Hello,

We sell pool and spa care products, and our customers keep asking for a handheld cordless pool vacuum. They want to clean floors, steps and spa seats without hoses or mains power. We expect to sell 50,000 a year. It is a mid-priced product: cost matters, but it must feel sound in the hand.

It should draw 50 litres of water a minute, keep back sand down to 0.15 mm, and hold 1.3 litres of wet debris. Emptying must need no tools, and the water should drain within 30 seconds of lifting it out. The user should see when it is full.

It is used with a short handle in spas, and on a pole of adjustable length in pools. With the stick upright, the pole should put the user's hand 2 m above the pool floor, yet pack no longer than 950 mm. With the short handle, the vacuum should stand under 900 mm tall and weigh at most 2.5 kg dry. The head may be 320 mm wide over everything. It must stay flat on the floor with the stick leaned back 50 degrees or swung 75 degrees to either side.

People will push down the stick with 100 N, and sweep sideways with 20 N at the grip of the fully extended pole.

It works submerged in chlorinated or salt water, and must be sealed to IPX8 at 3 m. It should run for an hour at 30 W, and stop by itself after a minute out of water. We want to keep our present charger: it is current-limited, gives 16.8 V and 0.6 A for 14.4 V lithium-ion packs, and has a 5.5 x 2.1 mm barrel plug.

Please propose a design, including how each piece should be made.

Regards

# The design

## What 30 W and a 2 m reach ask for

- **Pump.** 50 l/min is 0.83 l/s. Against some 9 kPa of mesh, hose and bends that is 0.00083 × 9,000 = 7.5 W in the water. A 30 W motor gives about 20 W at its shaft, so the pump needs 38% efficiency.
- **Energy.** 14.4 V × 2.55 Ah = 36.7 Wh, or 1.2 hours at 30 W.
- **Sweep.** At full length the middle of the grip stands 1,614 mm above the body's socket. 20 N there gives 32 N m at the socket's mouth. This sizes the pole, adapter and socket.
- **Push.** 100 N goes down the stick through the cup and both neck pivots to the head.

## Where the dirt, the pump and the battery go

| Choice | Taken | Alternative | Why it loses |
|---|---|---|---|
| Pump's place | above the filter | in the head | leaves would pass a 24.8 mm shroud and jam the blades |
| Impeller | 24 mm | 32 mm | at equal speed power grows by (32/24)^5 = 4.2, to 84 W at the shaft |
| Cup latch | swinging bail | bayonet | the cup's outline is not round, so it cannot turn in the body |
| Switch | magnet past a sensor | shaft through the wall | another moving seal under water |
| Pole | three tubes | two tubes | at the 950 mm limit two put the hand at 2.06 m; three reach 2.23 m and shut to 844 mm |

Water enters through the head, a ribbed hose and the cup's inlet, and lifts a flap into the basket. It leaves through the mesh, passes the impeller, and goes out by thirteen slots on each side of the shell. The shell floods. Only a capsule inside it stays dry.

## Keeping a 14,000 rpm shaft dry

A 540-size motor drives the impeller directly. It needs 20 W / 1,466 rad/s = 13.6 mN m, against 14 rated and 22 at the peak. The motor's own bearings carry the impeller.

Two greased lip seals in series sit in an aluminium plate under the motor. They run at π × 3.175 mm × 14,000 / 60 = 2.3 m/s. The plate lies in the pumped water and carries off the motor's 10 W of loss. Plate and lid close on O-rings of 39 x 1.5 and 80 x 2 mm, and the pool's pressure pushes both home.

The battery stands above the motor in a cradle, with the control board as a ring round it. Every lead stays in the capsule and none crosses a joint. Two pins in its floor sense water. The capsule is clear, so the board's lamp shines through its wall to a window in the shell.

## A head meant to stay flat

The neck ends in a cross barrel, 30 mm across, that leans from upright to 60 degrees back. Above it, two caps form a second pivot that swings 90 degrees each way. Each cap has a solid core of about 42 mm² between its snap fingers, so half the push gives 50 / 42 = 1.2 MPa. A key 10 mm wide, which overlaps the cup's inlet by about 1 mm, takes the push from the cup at 100 / 10 = 10 MPa.

The hose bridges the swing joint and leaves 27 mm clear inside its folds. The head's front edge is open for 116 mm between its skirts, to let leaves in.

## Emptying without tools

The bail's hooks hold pegs on the shell. The pegs stand 22 degrees past centre, so a hanging cup pulls the bail shut. Swung up, the bail frees the cup and becomes its carrying handle. The cup is clear, so the fill shows through the basket's mesh windows, but only up to the pump housing's black band. The basket lifts out of the cup, and its cover and sponge lift out of the basket. Four windows of 7 x 14 mm behind a silicone flap drain the cup. Suction holds the flap shut, and the water's weight opens it in air.

These windows alone would leave 0.1 litres in the cup. Two more of 10 x 9 mm, behind a flap of their own, therefore open the front of its floor, which lies lowest when the vacuum is held upright. The 18 mm of floor between them stay solid, to carry the push. The basket's side mesh begins some 40 mm above its floor and would hold back another 0.2 litres, so a strip of the same mesh is moulded into the floor too.

## A pole meant to bend but not break

| Section | Moment | Stress |
|---|---|---|
| Outer tube, 25.4 x 1, at the top of the adapter's spigot | 31.3 N m | 31,300 / 450 = 70 MPa |
| Middle tube, 22.2 x 1, at the outer tube's top | 22.0 N m | 22,000 / 339 = 65 MPa |
| Inner tube, 19.05 x 1, at the middle tube's top | 11.6 N m | 11,600 / 243 = 48 MPa |
| Adapter under the outer tube's foot, without its ribs | 32.2 N m | 32,200 / 838 = 38 MPa |

Aluminium 6063-T6 yields above 170 MPa. The adapter needs glass-filled PP, and two broad ribs in its bore help it past the pin holes. The 38 MPa leaves out the notch at its 1.2 mm root fillet; its fatigue there has still to be worked out.

The socket takes the moment as a pair of forces of about 32.3 / 0.058 = 560 N, at its mouth and at the spigot's tip. Its lip is therefore 3.5 mm thick, and four ribs hold the spigot. A key takes the twist, so the spring button takes only the pull.

Each pole lock is a nut that closes a slit collet. Three quarters of a turn at 3 mm pitch frees it. Liners keep 60 mm of tube in tube at full length.

## Pieces, at 50,000 a year

This volume pays for steel moulds, so nearly every piece is moulded, with draft and walls mostly of 2 to 3 mm.

| Pieces | Material | Process and what it asks |
|---|---|---|
| Shell, necks, head plate and block, pump housing, hub caps, handle halves | ABS | injection moulded; the shell on one long core, with side slides for outlets and pegs |
| Basket | ABS | moulded round its nylon mesh |
| Cup, lamp window | PC | injection moulded; the cup clear, the window tinted blue |
| Capsule; lid; cradle | PC V0; ABS V0; PC-ABS V0 | injection moulded; no parting line across a seal seat |
| Bail, slider, magnet carrier, wheels, pivot caps, button and twin springs, collets, plugs | acetal | injection moulded; they slide or spring |
| Pole liners | acetal | sawn from tube and staked on |
| Impeller, adapter | PP-GF30 | injection moulded |
| Pole sleeves, nuts, collars, grip, release sleeve, filter cover | PP | injection moulded |
| Hose | TPU | moulded and blown off its core |
| Brush strips | TPE | moulded, then tufted with nylon |
| Gasket, drain valves, port cover | silicone | rubber moulded |
| Inlet flap; sponge and battery pad; meshes | silicone; foam; nylon cloth | die cut |
| Pole tubes | aluminium 6063-T6 | sawn, drilled, anodised |
| Motor plate | aluminium 6061-T6 | turned, drilled, hard anodised |
| Control board | FR4 | two-layer board |

Bought parts include the motor, wrapped pack of four 18650 cells, shaft seals, O-rings, vent, charging socket, probes and tufts. Wet screws are stainless 316, and the magnet is samarium cobalt, which needs no coat in water.

## Building it and opening it again

1. Fit wheels and brushes, lay the neck's barrel in the head plate, and screw the block over it. Join the necks round the hose with the caps.
2. Fit seals, motor and impeller to the plate, and screw it under the capsule. Add cradle, board and battery, close the lid, and leak-test.
3. Screw on the pump housing and stretch on its gasket. Fit the lamp window and the switch to the shell, then slide the unit in from below. Four screws through the roof hold it.
4. Fit filter, cup and bail, then the handle. Build the pole separately.

For service, take off the cup and pull the port cover's plug. The four roof screws then release the whole power unit, and four more open the capsule.

## Check against the brief

The model that follows still lacks the taller cup, the sign of a full basket, the insulated plate screws and the longer pole overlaps asked for below, and must not be released without them.

| Target | Verdict |
|---|---|
| 50 l/min | to be tested |
| Sand down to 0.15 mm | met: 0.12 mm mesh on every way out of the basket |
| 1.3 litres of debris | missed: the basket holds 1.1 litres under its sponge. Cup and basket must grow 50 mm taller, which adds 50 × 80 × 80 mm = 0.32 litres and makes 1.4; the vacuum then stands about 825 mm tall and gains some 0.1 kg. The cup's sides have to be redrawn round the longer basket, and the bail, gasket and rear drain fitted to them again |
| No tools to empty | met |
| Fill visible | missed: it is seen only through the basket's mesh windows, and band and shell hide the top 78 mm under the sponge, some 0.5 litres. They need a clear window there, or the lamp a signal for full |
| Drained in 30 s | to be tested; about 25 s expected. The rear drain takes 15 s. Under 18 mm of water the rest leaves at some 0.36 m/s: 0.2 litres through the basket's floor, with 346 mm² of mesh a third open, at 115 × 0.36 = 41 ml/s, or 5 s; and 0.3 litres through the cup's floor at 180 × 0.36 = 65 ml/s, or 5 s. The taller cup's extra 0.6 litres add some 2 s, and dirt on the mesh will slow it; the windows must grow if it takes over 30 s |
| Hand at 2 m | met: 2.23 m |
| Pole packs within 950 mm | met: 844 mm |
| Under 900 mm with short handle | met: about 775 mm, and 825 mm with the taller cup |
| 2.5 kg dry | to be weighed; 2.25 kg estimated, and some 2.35 kg with the taller cup |
| Head within 320 mm | met: 280 mm over the side bristles |
| Lean 50, swing 75 degrees | the joints reach 60 and 90; whether the bent hose lifts the light head is to be tested |
| 100 N push | to be tested; the neck's stresses are low, but on the pole the collets must hold it by friction |
| 20 N sweep | tubes met; pole locks, adapter and socket to be tested |
| IPX8 at 3 m | to be tested; it covers the capsule only |
| Chlorinated or salt water | to be tested; chlorine attacks acetal, and the stainless screws need insulating from the aluminium motor plate, which corrodes where its anodising is damaged |
| One hour at 30 W | met: 1.2 hours by capacity |
| Stops out of water | to be tested; probes and board are there, the controller's software is still to be written |
| Present charger | socket and pack match; charging to be tested, as the controller switches it |
| Mid-priced | not costed; parts, moulds and labour are still to be priced |
| Sound in the hand | not yet: the extended pole shakes |

Two weak spots stay open. The neck swings freely, and is not made for levering against a jammed head; if the buyer asks for that, its pivots and stops must be strengthened. The liners have about 0.3 mm of play because the tubes' bores are not machined, so the extended pole has some shake: 0.3 / 60 × (1,102 + 582) = 8 mm at the grip. Both overlaps must therefore grow from 60 to 120 mm before release, which halves the shake and still puts the hand at 2.11 m.

design.py (build123d, millimetres) builds the pieces and their assembly, and ends with product, the parts list, where each made piece names the folder of its shop programs. Its other words: bodies: what moves as one, the first standing still; joins: how the copies of a body hold; joints: a tree, each at 0 in the pose drawn; after: joints that move first; holds_by: the pair that keeps a setting, or hand, or load; stops: copies that meet at the end of a range; followers: pushed along until they touch; rolls: how it runs on the floor; cables: drawn only; order: each copy with the way it comes from, and how far; show: about six seconds of the product at work; stands: false if it is held, hung or bolted down; comes_out: pulls right out; along: threaded on before the wire is fixed; beside: lies by the product; flexes: a piece that bends as the hinge; limbs: a latch, tab or flap that bends as part of its piece; posed: set so for the photo, and falls to its stop; yearly: how many are made in a year; spec: the ratings, loads, sizes and flows of such a product; turn: leaves its place by turning; drives: what moves each axis; tools: tool points with their payload. Part 1 of 3:

FILE: design.py
"""Cordless stick pool vacuum with its floor head, short handle and telescopic pole."""

import math
from functools import cache

from build123d import *


DRAFT = 1
LEAST_DRAFT = 0.6
LEAN, LEAN_MOST = 16.5, 60  # of the stick, back from upright
SWING_MOST = 90  # of the neck, to each side

# Thread-forming screws: diameter, head diameter, head height
SCREW, SMALL_SCREW = (2.9, 5.5, 2.4), (2.2, 4.2, 1.8)
PILOT, HARD_PILOT, SMALL_PILOT = 2.35, 2.45, 1.75  # the wider one in polycarbonate
SCREW_HOLE, SMALL_HOLE = 3.2, 2.4
SCREW_WELL, BOSS_D = 6.4, 6.5
SHORT_SCREW, LONG_SCREW, BOARD_SCREW = 9.5, 13, 6.5

# Floor head; z from the floor, y from the head pivot
HEAD_WALL = 2.8
HEAD_HALF, HEAD_FRONT, HEAD_SHOULDER, HEAD_REAR = 120, -85, -63.5, 54
SKIRT_Z, PAD_TOP, DECK_Z, DECK_TOP, HEAD_TOP = 5.4, 7.6, 8.2, 11, 21
SKIRT_FROM = 58  # the front edge is open for leaves between the two skirts
FRONT_BEVEL = (4, 1.6)  # width and drop
FRONT_PAD, REAR_PAD = (92, -37), (96, 25)  # inner corners of the low pads round the wheels
FRONT_RIB = ((60, -48), (0, -57), 1.9)  # end, middle, thickness
WHEEL_D, WHEEL_WIDTH, AXLE_D, AXLE_LENGTH = 20, 7.6, 3, 14
KNURL = (3.2, 2.6, 12)  # diameter, length and teeth on an axle
WHEELS = [(side * x, y) for x, y in ((108.5, -50.5), (111, 38.5)) for side in (1, -1)]
ARCH_R, ARCH_WIDTH = 12.7, 13
BRUSH_WIDTH, BRUSH_DEPTH = 6, 7
TUFT_D, TUFT_PITCH, FLOOR_TUFT, SIDE_TUFT = 3.6, 7, 11.6, 17  # the floor tufts reach 0.4 past the wheels, and bend on the floor
TUFT_ROOT = 5
SHORT_TUFTS, LONG_TUFTS = 8, 23
LUG, LUG_BARB = (6, 3.5), (0.4, 1.2)  # a brush's lug and its window; reach and height of its barb
LONG_LUGS = (-28, 28)
SLANT_BRUSH, SLANT_ANGLE = (79, -26), 58
REAR_BRUSH_Y = 41
SIDE_BRUSH = (116, -6, 14.5)  # middle of its back
PIVOT_Z = 28
PEDESTAL, PEDESTAL_TOP = (82, 66), 13
THROAT = (42, -12.4, 10)  # width, front and rear of the opening under the barrel
BLOCK_SCREWS = [(x, y) for x in (30, -30) for y in (22.5, -22.5)]
BLOCK_PILOT_Z = 11.5
BLOCK_HALF, BLOCK_DEPTH, BLOCK_TOP = 38, 62, 30
BLOCK_LIP = 1.8  # the tunnel's front, which stops the neck upright, is thicker by this
BLOCK_RAMP, BLOCK_SLOPE = -30.5, 32  # the slope between the end boxes: its foot, and its lean from upright

# Neck; z from the head pivot
BARREL_R, BARREL_HALF, RUNNING = 15, 34.8, 0.3
BARREL_MOUTH = (30, -8.4)  # width and top of the notch that keeps the throat open at full lean
NECK_R, NECK_BORE = 21.5, 19
NECK_FLAT = ((12.5, 8.3), (21.5, 31))  # y and z at both ends of the flats over the barrel
SWING_Z = 76
CHEEK_R, CHEEK_IN, CHEEK_OUT = 14.3, 21, 25.3
HOOD_CHEEK_R, HOOD_CHEEK_OUT = 15, 32
CAP_D, CAP_THICK, CAP_JOURNAL, STEM_D, BARB = 26, 2, 12, 10, 0.6
CAP_CORE, CAP_SLOT = 4.8, 1.3
LOWER_NECK_ROWS = ((0, 21.5, 21.5), (50, 21.5, 21.5), (68, 21.8, 25), (77, 21.9, 25.1))  # z, half width, half depth
HOOD_ROWS = ((75, 24.5, 29.4), (85, 24.2, 29.2), (95, 23, 26.8), (105, 21.5, 21.5))
HOOD_BORE_ROWS = ((74.5, 22.1, 25.5), (85, 21.8, 25.4), (95, 20.6, 22.8), (105, 19.1, 19.1))
NECK_TOP, NECK_KEY_TOP, NECK_KEY = 152, 128, 10  # the key takes the push and the twist
HOSE_FROM, HOSE_TO, HOSE_CUFF, HOSE_WALL = 38, 114, 11, 1
HOSE_CREST, HOSE_ROOT, HOSE_FOLDS = 18, 14.8, 12

# Body and cup; z from the cup's rim, rows are z, half width, front, rear
RIM_Z = 301
WALL = 3
SIDE_R, FACE_R, CORNER_R, WIDEST_Y = 170, 150, 13, -10
SHELL_ROWS = ((-20, 60.8, -62.8, 62.3), (50, 59.7, -61.3, 61.2), (120, 57.5, -58.7, 59.1), (190, 52.2, -54.7, 55.4), (260, 42, -49.2, 49.5))
CUP_ROWS = ((-210, 44, -50.5, 29.5), (-140, 52, -56.5, 46.5), (-70, 57.8, -60.4, 57.6), (0, 60.5, -62.5, 62))
ROOF, ROOF_CROWN, ROOF_R = ((-70, 247.5), (-30, 254), (70, 206.5)), 300, 6
SOCKET_Y, SOCKET_Z, SOCKET_R, SOCKET_WALL = -32.5, 288, 17.5, 2.5
SOCKET_FOOT = (225, 21, -50.8, 1)  # z, half width, front and rear of the flare
MOUTH_WALL = 3.5  # of the lip, and of the flare under it, which take the pole's bending
SOCKET_RIB, SOCKET_RIB_R = 3.2, 11  # thickness at the mouth, and inner edge before the bore trims it
SOCKET_RIBS = ((-90, 29, 215), (90, 39, 224))  # bearing, outer edge and foot of each pair; the front one ends in the wall, the rear one in two screw wells
SPIGOT_R, SPIGOT_TIP_R, SPIGOT_LENGTH, SPIGOT_BORE = 12.8, 12.2, 59, 9.9
SPIGOT_KEY = (4, 1.5, 13, 33)  # width, height, and its ends below the socket's mouth; it takes the twist
BUTTON_D, BUTTON_DROP, BUTTON_REACH = 5, 22, 20.3
BUTTON_HOLE, BUTTON_DISH = (6.4, 5.3), 16.8  # across and along the socket; radius at the bottom of the fingertip's dish
BUTTON_GROOVE = ((215, 16.6, 3.6), (269, 16, 3.2), (289, 14, 2.9))  # z, reach and radius of its round floor
OUTLETS, OUTLET_PITCH, OUTLET, OUTLET_Z = 13, 5.2, (15, 2.6), 76.5
EAR_R, EAR_Z = 36, 18
HUB_Y, HUB_Z, PEG_D, PEG_RISE = 2, -18, 6, 10.3
PEG_PAST = 22  # degrees that the shell's peg stands behind the top of the hub, so that the bail shuts past centre
SWITCH_AT, SWITCH_TILT, SWITCH_TRAVEL = (54.6, 3, 158), 4.3, 13
SLIDER, SLIDER_SINK, SLIDER_POST = (36, 18), 1.2, 6
TONGUE, TONGUE_ROOT, TONGUE_BEND, CLICK = (6, 1), 4.4, 4.25, (2.4, 0.8)  # width and thickness; diameter and depth of its nub
PORT_AT, PORT_TILT, PORT = (-53.4, 3, 172), 5.1, (48, 25)
PORT_SINK, PORT_HOLE, TETHER_DROP = 0.8, 13, 16
PORT_NECK, PORT_BEAD, PORT_RIB, PORT_PLUG, PORT_HOLLOW = 14, 15, 13.7, 12.6, 8.6
PORT_TAB = (9, 1.6)  # length and lift of the cover's top end, for a fingernail
SIDE_YAW = 4.4
LAMP_AT, LAMP_TILT, LAMP = (0, -56.1, 169), 3.5, (18, 3)
ROOF_SCREWS = [(x, y) for x in (29, -29) for y in (-2, 22)]
GUIDE_RIB = (21, 42, 130)  # x, inner edge and foot
CUP_FLOOR_Z, CUP_FLOOR_SLOPE, CUP_FLOOR_R = -185.5, 19, 5.5
CUP_FOOT = 1.3  # the wall thickens by this factor toward the floor, which takes the push
INLET_TOP, INLET_WALL = -153, 2.3
FIN_X, FIN_Y, FIN_Z = 34, 42, (-171, -120)
INLET_KEY = (3, -161)  # width and top of the rib that clocks the basket
DRAIN_AT, DRAIN_TILT, DRAIN_FLAP = (0, 43.1, -153), 12.3, (41, 27, 1)  # on the rear wall, between the fins
DRAIN_WINDOW, DRAIN_WINDOWS, DRAIN_PITCH, DRAIN_DROP = (7, 14), 4, 9.5, 3.5
DRAIN_STEM, DRAIN_STEMS = 2.6, [(x, 9.5) for x in (11, -11)]
FLOOR_DRAIN_Y, FLOOR_FLAP = -34.5, (43, 18, 1)  # under the front of the floor, where it lies lowest
FLOOR_WINDOW, FLOOR_WINDOW_AT, FLOOR_STEMS = (10, 9), (14, -2.4), [(x, 6.3) for x in (11, -11)]  # the floor between the two windows carries the push

# Bail; x from the middle, y and z from its axis
HUB_R, HUB_IN, HUB_OUT, HUB_FACE = 17.5, 71, 74.8, 77
HOOK_IN, BRACKET_R, TRUNNION_D, JOURNAL_D = 64, 12.3, 9, 13
STRAP = 3
STRAP_PLAN = ((74.6, 16), (72, -15), (61.5, -44), (54, -53.5), (43, -59), (0, -65))
STRAP_UPPER = ((-9, 0), (-10, -28), (-24, -70.5), (-60, -90))
STRAP_LOWER = ((12, 0), (10, -32), (-12, -85), (-60, -109))
THUMB_LIP = (40, 11, 2.5)  # width, height and reach
FINGER_ROOT, FINGER_SLIT = 2, 1.4  # from this height each hook is slit from its hub, and springs over the peg
HUB_RING, HUB_RING_SEAT = (13, 1.5), (15.4, 2)  # squeezed on the journal, it keeps the bail where it is set
BAIL_OPEN = 109.9  # its bow meets the shell

# Filter; rows are z, half width, middle y, corner radius
BASKET_WALL = 2.2
BASKET_Y = -1.5
BASKET_ROWS = ((-152, 37.3, -3.5, 9), (-114, 41.2, BASKET_Y, 5.5), (46, 43.3, BASKET_Y, 5.5))
MESH_WINDOWS, MESH_RIB, MESH_THICK = ((-109, -65), (-58, -18), (-11, 26)), 8, 0.5  # the top row lies behind the band
FLOOR_MESH, FLOOR_MESH_Y, FLOOR_MESH_WINDOW, FLOOR_MESH_RIB = (62, 10), -32.6, (27, 6.4), 4  # in the basket's floor, before the inlet pipe
COLLAR_Z, COLLAR_LAND = -170, 5
FILTER_GAP = 2.5  # under the ribs that keep the basket on its land
PIPE_R, PIPE_TOP, FLAP_SCREW_Y, FLAP_THICK = 16, -131, -23, 1.5
FLAP_SPIGOT, FLAP_WASHER = (5, 1.2), (9, 3.2, 0.8)  # the washer seats on the spigot, and squeezes the flap by a fifth
SPONGE_Z, SPONGE_THICK, SPONGE_OVERSIZE = 31, 10, 1.8

# Pump housing; its skirt is the black band inside the cup
BAND_ROW = (59.9, -61.9, 61)  # the cup's outline at the gasket
BAND_Z, BAND_TOP = -47, 4
GASKET_Z, GASKET_GROOVE, GASKET_STRETCH, GASKET_LIP = (-30, -23), 5.9, 0.7, (2.3, 1)  # insets from that outline; the lip's tip and thickness
BULKHEAD_Z, BULKHEAD_TOP = 64, 67
SHROUD_R, SHROUD_Z, GUARD_HEIGHT, GUARD_BARS, VANES = 12.4, (51, 72), 4, 6, 8
PUMP_SCREWS = [(x, y) for x in (24, -24) for y in (24, -24)]
IMPELLER_D, IMPELLER_HUB, BLADES, BLADE_ANGLE, BLADE = 24, (9, 10), 3, 15, (7.5, 1.1)

# Dry capsule; z from the motor's face
CAPSULE_Z, CAPSULE_HEIGHT, CAPSULE_R, CAPSULE_MOUTH = 89, 108, 39.1, 40.25
CAPSULE_FOOT = 15
LID_RING, LID_SCREW_R, LID_BOSS = (80, 2), 48, 11
MOTOR_D, MOTOR_LENGTH, MOTOR_PILOT, MOTOR_SCREW_X = 35.8, 50, (13, 4.5), 12.5  # 540 can
SHAFT_D, SHAFT_FLAT, SHAFT_SHOULDER, SHAFT_LENGTH = 3.175, 1.1, 17, 32
SEAL, RETAINER = (9.5, 3.2), (12, 4.3, 1)
PLATE_D, PLATE_HUB, PLATE_RING, PLATE_SCREW_R = 56, 17, (39, 1.5), 24.5
PACK, PACK_R, PACK_LENGTH, PACK_Z, PACK_PLAY = 38, 9.5, 69, 59.5, 0.3  # four 18650 cells, two by two
PAD, PAD_THICK, PAD_GAP = 30, 3, 2
CRADLE_R, CRADLE_WALL, CRADLE_FOOT = 39.2, 2, 11
CRADLE_LEGS = [(0, 29.3), (0, -29.3)]
BOARD_Z, BOARD_R, BOARD_THICK, POWER_PIN_HOLE = 77, 38, 1.6, 1.7
BOARD_POSTS = [(x, y) for x in (26, -26) for y in (21.5, -21.5)]
NOTCH_X, NOTCH_WIDTH = -27, 18  # in cradle and board, for the leads and to pass the charging socket
# Keyed JST plugs on their headers, no two alike: place, size, pitch and ways
PLUGS = {"battery": ((13.5, 26.5), (11.8, 8.5, 16.5), 3.96, 3), "motor": ((-16.5, 26.5), (7.9, 8.5, 16.5), 3.96, 2),
         "charger": ((-29.5, -14), (7.4, 5.8, 9.8), 2.5, 2), "probes": ((-17, -27), (5.9, 4.5, 8), 2, 2)}
JACK_X, JACK_Z, JACK_WELL_X = -41.8, 89, -47.5
PROBES, PROBE = [(-33, 6), (-33, -6)], (2, 11, 3.4, 7)  # pin and crimp barrel, each across and long
VENT_AT, VENT = (0, -30), (4, 12, 0.3)  # its hole; diameter and thickness of the membrane

# Short handle; from the socket's mouth, rows are y, z, radius, slant
HANDLE_WALL = 3
HANDLE_ROWS = ((0, 0, 17.5, 0), (0, 30, 16.7, 0), (0.4, 60, 16.2, 3), (4.5, 88, 16, 14), (14.5, 112, 15.4, 31), (28.5, 131, 15, 40), (43, 147.5, 15.3, 38))
HANDLE_SEAM = ((40, 115), (22, 114), (10, 96), (5, 68), (6, 38), (12, 18), (22, 10))
HANDLE_SCREWS = ((34, 139), (4, 45), (0, -9))
BUTTON_SPRING, TWIN_SPRING = (31, 10, 1.6, 3), (28, 7, 1.5, 0)  # length, width, thickness, and the bow's offset toward the button
SPRING_PRELOAD, BUTTON_PLAY, BUTTON_TILT = 0.35, 0.25, 0.9

# Pole; z from the adapter's tip
POLE_FOOT, POLE_TURN = (-5.3, -312.3, 3.4), 45
TUBES, TUBE_WALL = (25.4, 22.225, 19.05), 1
TUBE_FOOT, PIN_Z, PIN_HOLE = 61.8, 74, 5.4
ADAPTER_TOP = 109  # its spigot stands two diameters deep in the pole
ADAPTER_BORE, ADAPTER_WAIST, ROOT_R = 9.4, 8.6, 1.2
ADAPTER_RIB_R, ADAPTER_RIB_FOOT = 7.2, 52  # two broad ribs in its bore
RELEASE_R, RELEASE_TOP, RELEASE_WINDOW, RELEASE_SPAN, LEVER_WIDTH = 16, 108, (66, 84), 26, 11
LEVER = ((17.6, 107.8), (23.6, 85), (23.6, 72), (26, 65))
LOCK_Z = (501, 625)
SLEEVE_CONE = 29.5
SLEEVE_SEAT, SLEEVE_LIP, SLEEVE_TOP = 70, 71.6, 73.6  # the tube's top, and both faces of the lip that holds the collet down
COLLAR_FOOT, COLLAR_TOP, NUT_TOP = 31.2, 68, 94.5  # the gap under the collar is left for tightening
COLLET_LENGTH, COLLET_SLOPE, COLLET_NECK, COLLET_HOOK, COLLET_SLIT = 15, 0.1, 0.85, 0.6, 3.6
FLUTES = 10  # of the sleeves, collars, nuts and grip
LOCK_PITCH, THREAD_ROOT, THREAD_DEPTH, THREAD_FLANK, THREAD_PLAY = 3, 1.55, 0.75, 40, 0.25  # the root is measured from the tube
SLEEVE_THREAD, NUT_THREAD = (38, 5), (39.7, 4)  # start and turns
OVERLAP, LINERS, LINER_WALL = 60, (23.1, 19.9), 0.45  # a liner on each sliding tube's foot keeps so much tube in tube
STAKE_HOLE, STAKE_Z, STAKE_DEPTH = 4, 20, 0.6
PLUG_FLANGE, PLUG_SPIGOT, PLUG_SLIT = 2, 13, 1.2
PRESS, BEAD = 0.09, 5  # of the seats for the tubes and nuts
CATCH_HOLE, CATCH_WIDTH, CATCH_HEIGHT, PLUG_BARB = 6, 4.6, 0.75, 0.5
SLEEVE_CATCH, PLUG_CATCH = 7, 9.5  # from the ends of the tubes
CATCH_STEP, GRIP_DIMPLE = 1.8, 35  # a catch's face from the middle of its hole
LOWER_OUT = 4
GRIP_Z, GRIP_SEAT = 722, 50
GRIP_PROFILE = ((12.2, 0), (13.9, 38), (12.7, 70), (12.6, 84), (13.2, 93))
GRIP_FLANGE, GRIP_TOP, GRIP_BLEND = 18, 99, 3.6
LOOP_D, LOOP_WIDTH, LOOP_RISE = 4, 7, 9


# Shapes that many pieces share

def along(axis, origin=(0, 0, 0)):
    """A work plane whose normal is the given direction."""
    return Plane(origin, x_dir=(0, 1, 0) if axis[0] else (1, 0, 0), z_dir=axis)


def lean_in(height, draft=DRAFT):
    return abs(height) * math.tan(math.radians(draft))


def on_ring(r, angle):
    return r * math.cos(math.radians(angle)), r * math.sin(math.radians(angle))


def ring(outside, inside, height):
    return turned([(inside / 2, 0), (outside / 2, 0), (outside / 2, height), (inside / 2, height)])


def turned(points, on=Plane.XY):
    """A profile of (radius, height) revolved about a plane's normal."""
    with BuildPart() as part:
        with BuildSketch(Plane(on.origin, on.x_dir, -on.y_dir)):
            Polygon(*points, align=None)
        revolve(axis=Axis(on.origin, on.z_dir))
    return part.part


def pin(d, start, end, draft=DRAFT, on=Plane.XY):
    """A boss or core pin that is d across at its start and narrows toward its end."""
    return turned([(0, start), (d / 2, start), (d / 2 - lean_in(end - start, draft), end), (0, end)], on)


def pilot(start, end, d=PILOT, on=Plane.XY):
    """A cored hole for a thread-forming screw, d across at half its depth."""
    return pin(d + lean_in(end - start, LEAST_DRAFT), start, end, LEAST_DRAFT, on)


def bar(length, width, start, end, r=0, draft=DRAFT, on=Plane.XY):
    """A rib, pad or pocket that narrows from its start toward its end."""
    with BuildPart() as part:
        with BuildSketch(Plane(on.origin + on.z_dir * start, on.x_dir, on.z_dir * (end - start))):
            if not r:
                Rectangle(length, width)
            elif 2 * r < width:
                RectangleRounded(length, width, r)
            else:
                SlotOverall(length, width)
        extrude(amount=abs(end - start), taper=draft)
    return part.part


def oval(size, start, end, draft=0, on=Plane.XY):
    return bar(*size, start, end, size[1], draft, on)


def prism(points, on, start, end):
    """A polygon on a plane, extruded between two offsets."""
    with BuildPart() as part:
        with BuildSketch(on.offset(start)):
            Polygon(*points, align=None)
        extrude(amount=end - start, dir=on.z_dir)
    return part.part


def outline(z, half, front, rear, inset=0):
    """The body's section: four crowned faces joined by round corners."""
    side = Vector(half - SIDE_R, WIDEST_Y, z)
    arcs = []
    for y, way in ((front, -1), (rear, 1)):
        face = Vector(0, y - way * FACE_R, z)
        a, b, step = SIDE_R - CORNER_R, FACE_R - CORNER_R, face - side
        run = (a * a - b * b + step.length**2) / (2 * step.length)
        corner = side + step.normalized() * run + Vector(-step.Y, step.X).normalized() * way * math.sqrt(a * a - run * run)
        to_face, to_side = (corner - face).normalized(), (corner - side).normalized()
        arcs.append([corner + v.normalized() * (CORNER_R - inset) for v in (to_face, to_face + to_side, to_side)])
    right = [*arcs[0], Vector(half - inset, WIDEST_Y, z), *arcs[1][::-1]]
    points = [*right, Vector(0, rear - inset, z), *(Vector(-p.X, p.Y, z) for p in right[::-1]), Vector(0, front + inset, z), right[0]]
    return Wire([Edge.make_three_point_arc(*points[k:k + 3]) for k in range(0, 16, 2)])


def band(*steps):
    """A length of the pump housing's outline through (z, inset) steps."""
    return Solid.make_loft([outline(z, *BAND_ROW, inset) for z, inset in steps], ruled=True)


def ellipse(z, half_x, half_y, y=0):
    return Wire([Edge.make_ellipse(half_x, half_y, Plane((0, y, z)))]) if half_x != half_y else Wire.make_circle(half_x, Plane((0, y, z)))


def side_plane(at, tilt):
    """The plane that touches the shell's side at a point; its x runs up the body."""
    side, t, yaw = math.copysign(1, at[0]), math.radians(tilt), math.radians(SIDE_YAW)
    return Plane(at, x_dir=(-side * math.tan(t), 0, 1), z_dir=(side, math.tan(yaw), math.tan(t)))


SWITCH_PLANE, PORT_PLANE = side_plane(SWITCH_AT, SWITCH_TILT), side_plane(PORT_AT, PORT_TILT)
LAMP_PLANE = Plane(LAMP_AT, x_dir=(0, math.tan(math.radians(LAMP_TILT)), 1), z_dir=(0, -1, math.tan(math.radians(LAMP_TILT))))


# Floor head

def brush_length(tufts):
    return tufts * TUFT_PITCH + 1


CHANNEL_ROOF = HEAD_TOP - HEAD_WALL
SADDLE, SADDLE_TOP = (2 * BARREL_HALF, 2 * BARREL_R + 0.6), 21.35  # its rear edge stops the lean
SLANT_PLACES = [Pos(side * SLANT_BRUSH[0], SLANT_BRUSH[1]) * Rot(0, 0, side * SLANT_ANGLE) for side in (1, -1)]
CHANNELS = [*((place, SHORT_TUFTS, (0,)) for place in SLANT_PLACES), (Pos(0, REAR_BRUSH_Y), LONG_TUFTS, LONG_LUGS)]
SIDE_PLANES = [along((side, 0, 0), (side * SIDE_BRUSH[0], *SIDE_BRUSH[1:])) for side in (1, -1)]


def head_plan(inset=0):
    with BuildSketch() as plan:
        with BuildLine():
            half = HEAD_HALF - inset
            ThreePointArc((-half, HEAD_SHOULDER + inset), (0, HEAD_FRONT + inset), (half, HEAD_SHOULDER + inset))
            Polyline((half, HEAD_SHOULDER + inset), (half, HEAD_REAR - inset), (-half, HEAD_REAR - inset), (-half, HEAD_SHOULDER + inset))
        make_face()
        fillet(plan.vertices(), 5 - inset)
    return plan.sketch


def wheel_pads(grow=0):
    with BuildSketch() as pads:
        for (x, y), way in ((FRONT_PAD, -1), (REAR_PAD, 1)):
            with Locations((x + 30, y + way * 30), (-x - 30, y + way * 30)):
                RectangleRounded(60 + 2 * grow, 60 + 2 * grow, 1 + grow)
    return pads.sketch


def head_underside():
    """The shallow room under the deck, open at the front, the rear and both sides."""
    with BuildPart() as room:
        with BuildSketch():
            add(head_plan(HEAD_WALL))
            Rectangle(2 * SKIRT_FROM, 260)
            with Locations((0, (FRONT_PAD[1] + REAR_PAD[1]) / 2)):
                Rectangle(2 * HEAD_HALF + 30, REAR_PAD[1] - FRONT_PAD[1])
            add(wheel_pads(HEAD_WALL), mode=Mode.SUBTRACT)
        extrude(amount=DECK_Z)
    return room.part


def front_bevel():
    """Runs along the top of the deck's curved front edge."""
    (width, drop), sag = FRONT_BEVEL, HEAD_SHOULDER - HEAD_FRONT
    r = (HEAD_HALF**2 + sag**2) / (2 * sag)
    return Pos(0, HEAD_FRONT + r) * turned([(r - width, DECK_TOP), (r + width, DECK_TOP - 2 * drop), (r + width, DECK_TOP)])


def head_throat():
    width, front, rear = THROAT
    return Pos(0, (front + rear) / 2) * bar(width, rear - front, DECK_Z - 1, SADDLE_TOP + 1, 3)


def arch(r, width, start, draft=DRAFT):
    """A wheel arch about the axle, with straight flanks down to start."""
    axle = WHEEL_D / 2
    with BuildPart() as part:
        with BuildSketch(Plane.YZ):
            with Locations((0, axle)):
                Circle(r)
            Polygon((-r - 0.4, start), (r + 0.4, start), (r - 0.05, axle + 0.6), (0.05 - r, axle + 0.6), align=None)
        extrude(amount=width, both=True)
        add(bar(width, 4 * r, start, axle + r + 1, draft=draft), mode=Mode.INTERSECT)
    return part.part


def make_head_plate():
    (rib_x, rib_y), rib_middle, rib = FRONT_RIB
    barrel_axis = along((1, 0, 0), (0, 0, PIVOT_Z))
    with BuildPart() as plate:
        extrude(Pos(0, 0, SKIRT_Z) * head_plan(), DECK_TOP - SKIRT_Z, taper=2)
        add(front_bevel(), mode=Mode.SUBTRACT)
        extrude(Pos(0, 0, PAD_TOP) * wheel_pads(), 5, mode=Mode.SUBTRACT)
        add(bar(*PEDESTAL, DECK_TOP - 1, PEDESTAL_TOP, 2.5))
        add(bar(*SADDLE, PEDESTAL_TOP, SADDLE_TOP, 1))
        with Locations([(x, y, 0) for x, y in WHEELS]):
            add(arch(ARCH_R, ARCH_WIDTH, PAD_TOP - 1))
        with Locations([(x + math.copysign(ARCH_WIDTH / 2 - 1.5, x), y, 0) for x, y in WHEELS]):
            add(arch(4, 5.4, PAD_TOP - 1))
        for place, tufts, _ in CHANNELS:
            add(place * bar(brush_length(tufts) + 5, BRUSH_WIDTH + 5, DECK_TOP - 1, HEAD_TOP, 1.5))
        for on in SIDE_PLANES:
            with Locations((*tuple(on.origin + on.z_dir * (BRUSH_DEPTH - HEAD_WALL) / 2)[:2], 0)):
                add(bar(BRUSH_DEPTH + HEAD_WALL + 0.4, brush_length(SHORT_TUFTS) + 4.9, SKIRT_Z, HEAD_TOP + 0.5, 1.5))
        # Front rib between the slanted channels
        for z, thick in ((DECK_TOP - 1, rib), (HEAD_TOP - 0.2, rib - 0.5)):
            with BuildSketch(Plane.XY.offset(z)):
                with BuildLine() as line:
                    ThreePointArc((-rib_x, rib_y), rib_middle, (rib_x, rib_y))
                SlotArc(line.edge(), thick)
        loft()

        # Suction chamber, with a trough for the neck's barrel and wells for the block's screws
        with BuildPart(mode=Mode.SUBTRACT):
            add(bar(PEDESTAL[0] - 2 * HEAD_WALL, PEDESTAL[1] - 2 * HEAD_WALL, DECK_Z - 1, PEDESTAL_TOP - HEAD_WALL, 1))
            add(bar(SADDLE[0] - 2 * HEAD_WALL, SADDLE[1] - 2 * HEAD_WALL, DECK_Z - 1, CHANNEL_ROOF))
            add(pin(2 * (BARREL_R + RUNNING + HEAD_WALL), -PEDESTAL[0], PEDESTAL[0], 0, barrel_axis), mode=Mode.SUBTRACT)
            with Locations(BLOCK_SCREWS):
                add(pin(BOSS_D + 3.8, PEDESTAL_TOP, BLOCK_PILOT_Z - 2), mode=Mode.SUBTRACT)
        add(pin(2 * (BARREL_R + RUNNING), -BARREL_HALF - 1, BARREL_HALF + 1, 0, barrel_axis), mode=Mode.SUBTRACT)
        add(head_throat(), mode=Mode.SUBTRACT)
        with Locations(BLOCK_SCREWS):
            add(pin(BOSS_D + 0.2, PEDESTAL_TOP + 1, BLOCK_PILOT_Z), mode=Mode.SUBTRACT)
            add(pin(SCREW_HOLE, DECK_Z, PEDESTAL_TOP, 0), mode=Mode.SUBTRACT)
        add(head_underside(), mode=Mode.SUBTRACT)

        # Seats of the brushes, each with windows for its lugs
        for place, tufts, lugs in CHANNELS:
            add(place * bar(brush_length(tufts), BRUSH_WIDTH, CHANNEL_ROOF, DECK_Z - 1, draft=-DRAFT), mode=Mode.SUBTRACT)
            for x in lugs:
                add(place * Pos(x, 0) * bar(*LUG, CHANNEL_ROOF - 1, HEAD_TOP + 1, draft=0), mode=Mode.SUBTRACT)
                add(place * Pos(x, 0) * bar(LUG[0] + 0.4, LUG[1] + 1.2, HEAD_TOP - LUG_BARB[1], HEAD_TOP + 1, draft=0), mode=Mode.SUBTRACT)
        for on in SIDE_PLANES:
            add(bar(brush_length(SHORT_TUFTS), BRUSH_WIDTH, 0, BRUSH_DEPTH + 2, draft=-DRAFT, on=on), mode=Mode.SUBTRACT)
            add(bar(*LUG, 1, -HEAD_WALL - 1, draft=0, on=on), mode=Mode.SUBTRACT)
        for x, y in WHEELS:
            add(Pos(x, y) * arch(ARCH_R - 2, ARCH_WIDTH - 4.2, SKIRT_Z - 1), mode=Mode.SUBTRACT)
            add(pin(AXLE_D - 0.04, -ARCH_WIDTH / 2 - 2, ARCH_WIDTH / 2 + 2, 0, along((1, 0, 0), (x, y, WHEEL_D / 2))), mode=Mode.SUBTRACT)
    return plate.part


def make_wheel():
    r, half, bore, web = WHEEL_D / 2, WHEEL_WIDTH / 2, AXLE_D / 2 + 0.12, 1
    side = [(bore, half - 0.3), (bore + 0.3, half), (3.4, half), (3.5, web), (r - 2.2, web), (r - 2, half - 0.3), (r - 0.9, half - 0.3), (r - 0.15, half - 1.2)]
    return turned([*side, (r, 0), *((x, -z) for x, z in side[::-1])])


def tuft_places(tufts):
    return [Pos((k - (tufts - 1) / 2) * TUFT_PITCH, 0, BRUSH_DEPTH) for k in range(tufts)]


def brush(tufts, lugs, wall):
    """A strip whose back lies on z = 0, with a blind hole for each tuft."""
    reach, height = LUG_BARB
    barb = [(1, reach, 0), (1, -reach, height), (-1, -reach, height), (-1, reach, 0)]
    with BuildPart() as strip:
        add(bar(brush_length(tufts) + 0.1, BRUSH_WIDTH + 0.1, 0, BRUSH_DEPTH, draft=-DRAFT))
        with Locations(tuft_places(tufts)):
            add(pin(TUFT_D, 0, -TUFT_ROOT), mode=Mode.SUBTRACT)
        with Locations([(x, 0) for x in lugs]):
            add(bar(*LUG, 0, -wall, draft=0))
            add(prism([(side * (LUG[1] / 2 + y), -wall - z) for side, y, z in barb], Plane.YZ, -LUG[0] / 2, LUG[0] / 2))
    return strip.part


def make_short_brush():
    return brush(SHORT_TUFTS, (0,), HEAD_WALL - LUG_BARB[1])


def make_side_brush():
    return brush(SHORT_TUFTS, (0,), HEAD_WALL + 0.1)


def make_long_brush():
    return brush(LONG_TUFTS, LONG_LUGS, HEAD_WALL - LUG_BARB[1])


def block_form(inset, start, lip=0):
    """The head block's tunnel over the barrel, a box at each of its ends, and the slope between them."""
    r = BARREL_R + RUNNING + HEAD_WALL - inset
    ramp = [(BLOCK_RAMP + 1.2 * inset + (z - PEDESTAL_TOP) * math.tan(math.radians(BLOCK_SLOPE)), z) for z in (start, BLOCK_TOP + 2 - inset)]
    with BuildPart() as form:
        with BuildSketch(Plane.YZ):
            with Locations((-lip / 2, PIVOT_Z)):
                if lip:
                    SlotOverall(2 * r + lip, 2 * r)
                else:
                    Circle(r)
            Polygon((-r - lip - 0.4, start), (r + 0.4, start), (r - 0.05, PIVOT_Z + 0.6), (0.05 - r - lip, PIVOT_Z + 0.6), align=None)
        extrude(amount=BLOCK_HALF + 1, both=True)
        with Locations([(side * (BLOCK_HALF + NECK_R + 0.8) / 2, 0) for side in (1, -1)]):
            add(bar(BLOCK_HALF - NECK_R - 0.6 - 2 * inset, BLOCK_DEPTH - 2 * inset, start, BLOCK_TOP - inset, 3.2 - inset))
        add(prism([*ramp, (0, ramp[1][1]), (0, start)], Plane.YZ, 8 - BLOCK_HALF, BLOCK_HALF - 8))
        add(bar(2 * (BLOCK_HALF + 0.4 - inset), 100, start, PIVOT_Z + r + 1), mode=Mode.INTERSECT)
    return form.part


def block_slot():
    """The room that the neck sweeps, open to the rear; its front lip stops the neck upright."""
    front = [(-y, PIVOT_Z + z) for y, z in NECK_FLAT]
    with BuildPart() as slot:
        add(prism([*front, (PEDESTAL[1], front[1][1]), (PEDESTAL[1], 0), (0, 0)], Plane.YZ, -BLOCK_HALF, BLOCK_HALF))
        add(bar(2 * (NECK_R + RUNNING), 4 * PEDESTAL[1], PEDESTAL_TOP - 1, front[1][1], draft=-LEAST_DRAFT), mode=Mode.INTERSECT)
    return slot.part


def make_head_block():
    with BuildPart() as block:
        add(bar(*PEDESTAL, PEDESTAL_TOP, PEDESTAL_TOP + 1.8, 2.5, 2))
        add(block_form(0, PEDESTAL_TOP + 1, BLOCK_LIP))
        add(block_form(HEAD_WALL, PEDESTAL_TOP - 1), mode=Mode.SUBTRACT)
        add(block_slot(), mode=Mode.SUBTRACT)
        with Locations(BLOCK_SCREWS):
            add(pin(BOSS_D + 0.3, BLOCK_TOP - 1, BLOCK_PILOT_Z))
            add(pilot(BLOCK_PILOT_Z, BLOCK_TOP - HEAD_WALL), mode=Mode.SUBTRACT)
    return block.part


# Neck

SWING_PLANES = [along((0, side, 0), (0, 0, SWING_Z)) for side in (1, -1)]


def vee(way):
    """The quarter above or below the neck pivot that each half of the neck keeps."""
    reach = 150
    return prism([(0, SWING_Z), (reach, SWING_Z + way * reach), (-reach, SWING_Z + way * reach)], Plane.XZ, -50, 50)


def neck_flats(inset=0):
    (y0, z0), (y1, z1) = NECK_FLAT
    half = [(y0 - inset - 0.3, -BARREL_R - 2), (y0 - inset, z0), (2 * y1 - y0 - inset, 2 * z1 - z0), (40, SWING_Z + 5)]
    return prism([*half, *((-y, z) for y, z in half[::-1])], Plane.YZ, -40, 40)


def lower_neck_bore(grow=0):
    wall = NECK_R - NECK_BORE
    with BuildPart() as bore:
        rows = [(-BARREL_R - 1, NECK_BORE - 0.55, NECK_BORE - 0.55), (HOSE_FROM, NECK_BORE, NECK_BORE), (LOWER_NECK_ROWS[1][0] + 1, NECK_BORE + 0.14, NECK_BORE + 0.14)]
        add(turned([(0, rows[0][0]), *((r + grow, z) for z, r, _ in rows), (0, rows[-1][0])]))
        add(Solid.make_loft([ellipse(z, x + grow, y + grow) for z, x, y in (rows[-1], (69, 19.4, CHEEK_IN + 0.3), (SWING_Z + 2, 19.6, CHEEK_IN + 0.5))], ruled=True))
        add(neck_flats(wall - 0.2 - grow), mode=Mode.INTERSECT)
    return bore.part


def make_lower_neck():
    with BuildPart() as neck:
        add(pin(2 * NECK_R, 0, LOWER_NECK_ROWS[1][0], 0))
        add(Solid.make_loft([ellipse(*row) for row in LOWER_NECK_ROWS[1:]], ruled=True))
        add(neck_flats(), mode=Mode.INTERSECT)
        add(vee(-1), mode=Mode.INTERSECT)
        add(pin(2 * BARREL_R, -BARREL_HALF, BARREL_HALF, 0, Plane.YZ))
        add(lower_neck_bore(), mode=Mode.SUBTRACT)
        with Locations((0, BARREL_R)):
            add(bar(BARREL_MOUTH[0], BARREL_R, BARREL_MOUTH[1], -BARREL_R - 1, draft=0), mode=Mode.SUBTRACT)
        add(pin(2 * CHEEK_R - 1, -CHEEK_IN - 1, CHEEK_IN + 1, 0, SWING_PLANES[0]), mode=Mode.SUBTRACT)
        for on in SWING_PLANES:
            add(pin(2 * CHEEK_R, CHEEK_IN, CHEEK_OUT, 2, on))
            add(pin(STEM_D + 0.1, CHEEK_IN - 1, CHEEK_OUT + 1, 0, on), mode=Mode.SUBTRACT)
        with BuildPart(mode=Mode.SUBTRACT):
            for side in (1, -1):
                add(pin(2 * BARREL_R - 5, BARREL_HALF, BARREL_R, on=along((side, 0, 0))))
            add(pin(2 * NECK_R - 0.6, -BARREL_R, BARREL_R, 0), mode=Mode.SUBTRACT)
    return neck.part


NECK_CATCH_Z = RIM_Z + INLET_TOP + 0.2
NECK_TAB = 12


def hood_bore(grow=0):
    return Solid.make_loft([ellipse(z, x + grow, y + grow) for z, x, y in HOOD_BORE_ROWS])


def make_upper_neck():
    top = HOOD_ROWS[-1][0]
    with BuildPart() as neck:
        add(Solid.make_loft([ellipse(*row) for row in HOOD_ROWS]))
        add(turned([(0, top), (NECK_R, top), (NECK_R, NECK_TOP - 1), (NECK_R - 0.6, NECK_TOP), (0, NECK_TOP)]))
        add(vee(1), mode=Mode.INTERSECT)
        add(hood_bore(), mode=Mode.SUBTRACT)
        add(turned([(0, top), (NECK_BORE + 0.1, top), (NECK_BORE, HOSE_TO), (NECK_BORE - 0.9, HOSE_TO), (NECK_BORE + 0.6, NECK_TOP), (0, NECK_TOP)]), mode=Mode.SUBTRACT)
        add(pin(2 * (CHEEK_R + RUNNING), -CHEEK_OUT - 1, CHEEK_OUT + 1, 0, SWING_PLANES[0]), mode=Mode.SUBTRACT)
        for on in SWING_PLANES:
            add(pin(2 * HOOD_CHEEK_R + 0.3, CHEEK_OUT + RUNNING, HOOD_CHEEK_OUT, 2, on))
            add(pin(CAP_D + 0.6, HOOD_CHEEK_OUT, HOOD_CHEEK_OUT - CAP_THICK - 0.2, 2, on), mode=Mode.SUBTRACT)
            add(pin(CAP_JOURNAL + 0.35, CHEEK_OUT, HOOD_CHEEK_OUT, -LEAST_DRAFT, on), mode=Mode.SUBTRACT)
        # Key, and two tabs that click over the cup's inlet and let go at a firm pull
        with Locations((0, 0, (top + 4 + NECK_KEY_TOP) / 2)):
            add(bar(NECK_KEY, NECK_KEY_TOP - top - 4, NECK_R - 1, NECK_R + 1.2, draft=0, on=Plane.XZ))
        with BuildPart():
            add(turned([(NECK_R - 1, NECK_CATCH_Z), (NECK_R, NECK_CATCH_Z), (NECK_R + 0.7, NECK_CATCH_Z + 0.7), (NECK_R + 0.7, NECK_CATCH_Z + 1.2), (NECK_R - 0.6, NECK_TOP), (NECK_R - 1, NECK_TOP)]))
            add(bar(NECK_TAB + 1, 60, NECK_CATCH_Z - 1, NECK_TOP + 1, draft=0), mode=Mode.INTERSECT)
        with Locations([(side * (NECK_TAB + 1.4) / 2, 0) for side in (1, -1)]):
            add(bar(1.4, 60, NECK_TOP - 16, NECK_TOP + 1, draft=0), mode=Mode.SUBTRACT)
    return neck.part


CAP_GRIP = HOOD_CHEEK_OUT - CHEEK_IN + 0.05


def cap_slots(length):
    return [Pos(side * (CAP_CORE + CAP_SLOT - 0.5) / 2, 0) * bar(CAP_SLOT, length, -CAP_GRIP - 3, -CAP_THICK) for side in (1, -1)]


def make_pivot_cap():
    """Its face lies on z = 0; a solid core carries both cheeks, and a finger on each side of it snaps behind the inner one."""
    r, tip = STEM_D / 2, -CAP_GRIP - 2.2
    with BuildPart() as cap:
        add(turned([(0, 0), (CAP_D / 2 - 0.4, 0), (CAP_D / 2, -0.4), (CAP_D / 2, -CAP_THICK), (r, -CAP_THICK), (r, tip + 0.5), (r - 0.4, tip), (0, tip)]))
        with BuildPart():
            add(pin(CAP_JOURNAL, -CAP_THICK, CHEEK_OUT - HOOD_CHEEK_OUT, 0))
            add(bar(CAP_CORE + 0.5, CAP_D, 0, tip, draft=0), mode=Mode.INTERSECT)
        with BuildPart():
            add(turned([(0, -CAP_GRIP), (r + BARB, -CAP_GRIP), (r + BARB, -CAP_GRIP - 0.6), (r - 0.4, tip), (0, tip)]))
            add(oval((STEM_D + 2 * BARB + 0.1, STEM_D), -CAP_GRIP, tip), mode=Mode.INTERSECT)
            add(bar(CAP_CORE + 0.5, CAP_D, 0, tip, draft=0), mode=Mode.SUBTRACT)
        add(cap_slots(CAP_D), mode=Mode.SUBTRACT)
    return cap.part


def hose_profile():
    pitch = (HOSE_TO - HOSE_FROM - 2 * HOSE_CUFF) / HOSE_FOLDS
    cuff = NECK_BORE - 0.04
    points = [(cuff, HOSE_FROM), (cuff, HOSE_FROM + HOSE_CUFF - 1)]
    for k in range(HOSE_FOLDS):
        z = HOSE_FROM + HOSE_CUFF + k * pitch
        points += [(HOSE_CREST, z + 0.05 * pitch), (HOSE_ROOT, z + 0.45 * pitch), (HOSE_ROOT, z + 0.55 * pitch), (HOSE_CREST, z + 0.95 * pitch)]
    return [*points, (cuff, HOSE_TO - HOSE_CUFF + 1), (cuff, HOSE_TO)]


def make_hose():
    """Injection moulded and blown off its core; its folds are deep enough for a right angle."""
    outside = hose_profile()
    return turned([*outside, *((r - 1.3 * HOSE_WALL, z) for r, z in outside[::-1])])


# Cup, filter and bail

def ears(grow=0):
    """All that lies over the rim, with the round ear that hangs below it on each side."""
    with BuildPart() as part:
        with BuildSketch(Plane.YZ) as side:
            with Locations((0, 200 - grow)):
                Rectangle(200, 400)
            with Locations((HUB_Y, EAR_Z)):
                Circle(EAR_R + grow)
            fillet([v for v in side.vertices() if abs(v.X) < 60 and abs(v.Y + grow) < 0.01], 8 - grow)
        extrude(amount=90, both=True)
    return part.part


CUP_FLOOR = Plane((0, 0, CUP_FLOOR_Z), x_dir=(1, 0, 0), z_dir=(0, -math.sin(math.radians(CUP_FLOOR_SLOPE)), math.cos(math.radians(CUP_FLOOR_SLOPE))))
HUB_PLANES = [along((side, 0, 0), (0, HUB_Y, HUB_Z)) for side in (1, -1)]
INLET_R = NECK_R + 0.15
TRUNNION_FOOT, TRUNNION_END, HUB_CAP_FOOT, HUB_CAP_KEY = 61.2, HUB_IN - 0.3, HUB_IN - 3.5, 1.8


@cache
def cup_form(inset=0):
    with BuildPart() as form:
        add(Solid.make_loft([outline(*row, inset * (1 + (CUP_FOOT - 1) * row[0] / CUP_ROWS[0][0])) for row in CUP_ROWS]))
        split(bisect_by=CUP_FLOOR.offset(CUP_FOOT * inset), keep=Keep.TOP)
        fillet(form.faces().filter_by(GeomType.PLANE).sort_by(Axis.Z)[0].edges(), CUP_FLOOR_R - inset)
    return form.part


def inlet_outside(grow=0):
    """The taper on which the basket's collar is pushed."""
    return pin(2 * (INLET_R + INLET_WALL + grow), INLET_TOP, CUP_FLOOR_Z - 12, -LEAST_DRAFT)


DRAIN_SEAT = Plane(DRAIN_AT, x_dir=(1, 0, 0), z_dir=(0, math.cos(math.radians(DRAIN_TILT)), -math.sin(math.radians(DRAIN_TILT))))


def on_seat(x, rise):
    """A plane that faces the rear, through a point of the drain's seat."""
    return along((0, 1, 0), DRAIN_SEAT.from_local_coords((x, -rise)))


FLOOR_SEAT = Plane((0, FLOOR_DRAIN_Y, CUP_FLOOR_Z + FLOOR_DRAIN_Y * math.tan(math.radians(CUP_FLOOR_SLOPE))), x_dir=(1, 0, 0), z_dir=-CUP_FLOOR.z_dir)


def on_floor(x, rise):
    """A plane that faces down, through a point of the floor drain's seat."""
    return along((0, 0, -1), FLOOR_SEAT.from_local_coords((x, -rise)))


def drain_ports():
    windows = [bar(*DRAIN_WINDOW, 2, -7, 1.5, on=on_seat((k - (DRAIN_WINDOWS - 1) / 2) * DRAIN_PITCH, -DRAIN_DROP)) for k in range(DRAIN_WINDOWS)]
    windows += [bar(*FLOOR_WINDOW, 3, -8, 1.5, on=on_floor(side * FLOOR_WINDOW_AT[0], FLOOR_WINDOW_AT[1])) for side in (1, -1)]
    stems = [*(on_seat(*place) for place in DRAIN_STEMS), *(on_floor(*place) for place in FLOOR_STEMS)]
    return [*windows, *(pin(DRAIN_STEM, 1, -6, 0, on) for on in stems)]


def make_cup():
    key_top = NECK_KEY_TOP - RIM_Z
    with BuildPart() as cup:
        add(cup_form())
        # Two fins at the rear of the cup's foot
        for side in (1, -1):
            with Locations((side * FIN_X, FIN_Y - 6)):
                add(bar(3.4, 13, FIN_Z[1], FIN_Z[0], draft=LEAST_DRAFT))
        # Flat seat of the drain's flap
        width, height, _ = DRAIN_FLAP
        add(bar(width + 1, height + 1, 0, -2, 3, -20, DRAIN_SEAT))
        add(bar(width + 1, height + 1, 0, 2, 3, -20, DRAIN_SEAT), mode=Mode.SUBTRACT)
        # A ribbed bracket on each side carries the bail's trunnion
        for on in HUB_PLANES:
            with BuildPart():
                add(pin(2 * BRACKET_R, 57, HUB_IN - 1, on=on))
                add(pin(2 * BRACKET_R - 5, HUB_IN, 60.5, on=on), mode=Mode.SUBTRACT)
                add(pin(TRUNNION_D + 0.15, 57, TRUNNION_FOOT, on=on))
                for angle, key in ((30, 0), (90, HUB_CAP_KEY), (150, 0)):
                    add(bar(2 * BRACKET_R - 3, 2.2, 57, HUB_CAP_FOOT - 0.3 + key, on=on.rotated((angle, 0, 0))))
                add(bar(200, 60, HUB_Z - 1, HUB_Z + 20, draft=0), mode=Mode.SUBTRACT)
        add(ears(0.2), mode=Mode.SUBTRACT)
        with BuildPart(mode=Mode.SUBTRACT):
            add(cup_form(WALL))
            add(inlet_outside(), mode=Mode.SUBTRACT)
            with Locations((0, -INLET_R - 1)):
                add(bar(NECK_KEY + 5.4, 5.6, CUP_FLOOR_Z - 12, key_top + 2, 1), mode=Mode.SUBTRACT)
            with Locations((0, INLET_R + INLET_WALL + 1)):
                add(bar(INLET_KEY[0], 4, INLET_KEY[1], CUP_FLOOR_Z, draft=-LEAST_DRAFT), mode=Mode.SUBTRACT)
        for on in HUB_PLANES:
            add(pin(TRUNNION_D, TRUNNION_FOOT, TRUNNION_END, on=on))
            add(pilot(TRUNNION_END, TRUNNION_FOOT + 1.5, HARD_PILOT, on), mode=Mode.SUBTRACT)
        add(pin(2 * INLET_R, INLET_TOP, CUP_FLOOR_Z - 14, -LEAST_DRAFT), mode=Mode.SUBTRACT)
        with Locations((0, -INLET_R)):
            add(bar(NECK_KEY + 0.3, 2.8, key_top, CUP_FLOOR_Z - 14, draft=-LEAST_DRAFT), mode=Mode.SUBTRACT)
        add(drain_ports(), mode=Mode.SUBTRACT)
    return cup.part


def drain_valve(flap, seat, stems, wall):
    """A flap on two barbed stems; suction holds it shut, and the water's weight swings it open in air"""
    (width, height, thick), r = flap, DRAIN_STEM / 2
    with BuildPart() as valve:
        add(bar(width, height, 0, thick, 2.5, 14, seat))
        for on in stems:
            add(turned([(0, 0.5), (r, 0.5), (r, -wall), (r + 0.5, -wall), (r + 0.5, -wall - 0.5), (r - 0.4, -wall - 2.5), (0, -wall - 2.5)], on))
    return valve.part


def make_drain_valve():
    return drain_valve(DRAIN_FLAP, DRAIN_SEAT, [on_seat(*place) for place in DRAIN_STEMS], 3.3)


def make_floor_valve():
    return drain_valve(FLOOR_FLAP, FLOOR_SEAT, [on_floor(*place) for place in FLOOR_STEMS], 4.5)


def basket_outline(row, inset=0):
    z, half, y, r = row
    with BuildSketch(Plane((0, y, z))) as section:
        RectangleRounded(2 * (half - inset), 2 * (half - inset), r - inset)
    return section.sketch


def basket_form(inset=0):
    with BuildPart() as form:
        floor = (BASKET_ROWS[0][0] + inset, BASKET_ROWS[0][1] + inset / 10, *BASKET_ROWS[0][2:])
        loft([basket_outline(row, inset) for row in (floor, *BASKET_ROWS[1:])], ruled=True)
    return form.part


def basket_row(z):
    """Half the basket's width at a height, and half the width of its flat face."""
    (z0, half0, _, r0), (z1, half1, _, r1) = BASKET_ROWS[1:]
    share = (z - z0) / (z1 - z0)
    half = half0 + (half1 - half0) * share
    return half, half - r0 - (r1 - r0) * share


BASKET_FACES = [Pos(0, BASKET_Y) * Rot(0, 0, turn) for turn in (0, 90, 180, 270)]
MESH_Z = (MESH_WINDOWS[0][0] - 3, MESH_WINDOWS[-1][1] + 3)
MESH_PLACE = Plane((0, BASKET_WALL - basket_row(MESH_Z[0])[0], MESH_Z[0]), x_dir=(1, 0, 0), z_dir=(0, -1, basket_row(0)[0] - basket_row(1)[0])).location


def mesh_outline():
    low, high = (basket_row(z)[1] - 0.2 for z in MESH_Z)
    length = MESH_Z[1] - MESH_Z[0]
    return [(-low, 0), (low, 0), (high, length), (-high, length)]


def make_mesh():
    """Nylon cloth with 120 micron openings, moulded flush into the inside of a face of the basket."""
    return prism(mesh_outline(), Plane.XY, 0, MESH_THICK)


FLOOR_MESH_PLACE = Pos(0, FLOOR_MESH_Y, BASKET_ROWS[0][0] + BASKET_WALL - MESH_THICK)


def make_floor_mesh():
    """The same cloth, moulded flush into the basket's floor, so that the basket drains to the bottom"""
    return bar(*FLOOR_MESH, 0, MESH_THICK, 2, 0)

def basket_frame():
    floor, shoulder = BASKET_ROWS[0][0], NECK_TOP - RIM_Z + 2
    collar = INLET_R + INLET_WALL + 2.4
    with BuildPart() as basket:
        add(basket_form())
        add(basket_form(BASKET_WALL), mode=Mode.SUBTRACT)
        # Collar under the floor, and the inlet pipe over it
        add(turned([(0, COLLAR_Z), (collar, COLLAR_Z), (collar + 0.3, floor), (collar - 1.2, floor + BASKET_WALL), (collar - 1.4, shoulder + 2), (PIPE_R + 2.5, shoulder + 2), (PIPE_R + 2, PIPE_TOP), (0, PIPE_TOP)]))
        with Locations((0, FLAP_SCREW_Y)):
            add(pin(BOSS_D + 0.8, floor + 1, PIPE_TOP, LEAST_DRAFT))
            with Locations((0, 4)):
                add(bar(3.4, 4, shoulder + 1, PIPE_TOP, draft=LEAST_DRAFT))
            add(pin(FLAP_SPIGOT[0], PIPE_TOP, PIPE_TOP + FLAP_SPIGOT[1], 0))
            add(pilot(PIPE_TOP + FLAP_SPIGOT[1], shoulder + 2), mode=Mode.SUBTRACT)
        # Only a short land seals on the cup's inlet, so that a hand lifts the basket out
        add(inlet_outside(-0.015), mode=Mode.SUBTRACT)
        half, top = INLET_KEY[0] / 2 + 0.15, INLET_KEY[1] + 0.6
        notch = [(half, top), (half + 0.1, COLLAR_Z + 3), (half + 3, COLLAR_Z - 1)]
        add(prism([*notch, *((-x, z) for x, z in notch[::-1])], Plane.XZ, -collar - 1, -INLET_R), mode=Mode.SUBTRACT)
        add(pin(2 * (INLET_R + INLET_WALL + 0.2), INLET_TOP - COLLAR_LAND, COLLAR_Z - 1, -LEAST_DRAFT), mode=Mode.SUBTRACT)
        add(turned([(0, INLET_TOP), (NECK_R + 1.4, INLET_TOP), (NECK_R + 1.3, shoulder), (PIPE_R + 0.4, shoulder), (PIPE_R, PIPE_TOP), (0, PIPE_TOP)]), mode=Mode.SUBTRACT)
        for face in BASKET_FACES:
            for low, high in MESH_WINDOWS:
                for side in (1, -1):
                    edge = [side * (basket_row(z)[1] - 1.9) for z in (low, high)]
                    window = [(side * MESH_RIB / 2, low), (edge[0], low), (edge[1], high), (side * MESH_RIB / 2, high)]
                    add(face * prism(window, Plane.XZ, 37, 50), mode=Mode.SUBTRACT)
        with Locations([(side * (FLOOR_MESH_WINDOW[0] + FLOOR_MESH_RIB) / 2, FLOOR_MESH_Y) for side in (1, -1)]):
            add(bar(*FLOOR_MESH_WINDOW, floor - 1, floor + BASKET_WALL + 1, 1), mode=Mode.SUBTRACT)
    return basket.part


def make_basket():
    with BuildPart() as basket:
        add(basket_frame())
        with Locations([face * MESH_PLACE for face in BASKET_FACES]):
            add(make_mesh(), mode=Mode.SUBTRACT)
        add(FLOOR_MESH_PLACE * make_floor_mesh(), mode=Mode.SUBTRACT)
    return basket.part


def make_flap():
    """Lifts with the flow and drops on the inlet pipe when the pump stops"""
    with BuildPart() as flap:
        with BuildSketch():
            Circle(PIPE_R + 2.5)
            with Locations((0, FLAP_SCREW_Y + 4)):
                SlotOverall(19, 11, rotation=90)
            with Locations((0, FLAP_SCREW_Y)):
                Circle(FLAP_SPIGOT[0] / 2, mode=Mode.SUBTRACT)
        extrude(amount=FLAP_THICK)
    return flap.part


def make_sponge():
    """Cut a little larger than the basket"""
    with BuildPart() as sponge:
        extrude(basket_outline((0, BASKET_ROWS[-1][1], 0, BASKET_ROWS[-1][3]), BASKET_WALL - SPONGE_OVERSIZE), SPONGE_THICK)
    return sponge.part


COVER_DEPTH = BASKET_ROWS[-1][0] - SPONGE_Z - SPONGE_THICK
COVER_THICK, COVER_MESH = 1.8, 78


def make_cover_mesh():
    """The same cloth, moulded flush into the cover's underside, so that what passes the sponge is sieved too"""
    return bar(COVER_MESH, COVER_MESH, 0, MESH_THICK, 2, 0)


def cover_frame():
    _, half, _, r = BASKET_ROWS[-1]
    plug = 2 * (half - BASKET_WALL + 0.02)
    with BuildPart() as cover:
        add(bar(2 * half, 2 * half, 0, COVER_THICK, r))
        add(bar(plug, plug, 0, -COVER_DEPTH, r - BASKET_WALL + 0.02, LEAST_DRAFT))
        add(bar(plug - 3.6, plug - 3.6, COVER_THICK, 1.8 - COVER_DEPTH, r - BASKET_WALL - 1.8), mode=Mode.SUBTRACT)
        with GridLocations(38, 9.5, 2, 8):
            add(oval((32, 6), -COVER_DEPTH - 1, 0), mode=Mode.SUBTRACT)
        add(bar(2, 50, 1 - COVER_DEPTH, COVER_THICK))
    return cover.part


def make_filter_cover():
    """A grille that plugs into the basket over the sponge"""
    with BuildPart() as cover:
        add(cover_frame())
        with Locations((0, 0, -COVER_DEPTH)):
            add(make_cover_mesh(), mode=Mode.SUBTRACT)
    return cover.part


def strap_plan(inset=0):
    """The bail seen along the body: the outside of its U, or the inside."""
    right = [Vector(*p) for p in STRAP_PLAN]
    left = [Vector(-p.X, p.Y) for p in right[-2::-1]]
    points = right + left
    curve = Edge.make_spline(points)
    if inset:
        curve = Edge.make_spline([curve @ (k / 40) + Vector((curve % (k / 40)).Y, -(curve % (k / 40)).X) * inset for k in range(41)])
    return Face(Wire([curve, Edge.make_line(curve @ 1, curve @ 0)]))


def strap_side():
    with BuildSketch(Plane.YZ) as side:
        with BuildLine():
            for edge in (STRAP_UPPER, STRAP_LOWER):
                Line(*edge[:2])
                ThreePointArc(*edge[1:])
            Line(STRAP_UPPER[0], STRAP_LOWER[0])
            Polyline(STRAP_UPPER[-1], (-72, STRAP_UPPER[-1][1] - 0.3), (-72, STRAP_LOWER[-1][1] - 0.15), STRAP_LOWER[-1])
        make_face()
    return side.sketch


HOOK_R = PEG_RISE + PEG_D / 2 + 0.1
PEG_Y, PEG_Z = on_ring(PEG_RISE, 90 - PEG_PAST)
BOW_Z = (STRAP_UPPER[-1][1] + STRAP_LOWER[-1][1]) / 2


def between_hubs(x, draft, low=-HUB_R, high=HUB_R + 1):
    """The room between two faces at x and -x; it widens toward the rear by the draft."""
    reach = HUB_R + 2
    half = [(x - lean_in(reach, draft), -reach), (x + lean_in(reach, draft), reach)]
    return prism([*half, *((-u, v) for u, v in half[::-1])], Plane.XY, low, high)


def finger_slits():
    with BuildPart() as slits:
        add(between_hubs(HUB_IN, -LEAST_DRAFT, FINGER_ROOT))
        add(between_hubs(HUB_IN - FINGER_SLIT, LEAST_DRAFT, FINGER_ROOT), mode=Mode.SUBTRACT)
    return slits.part
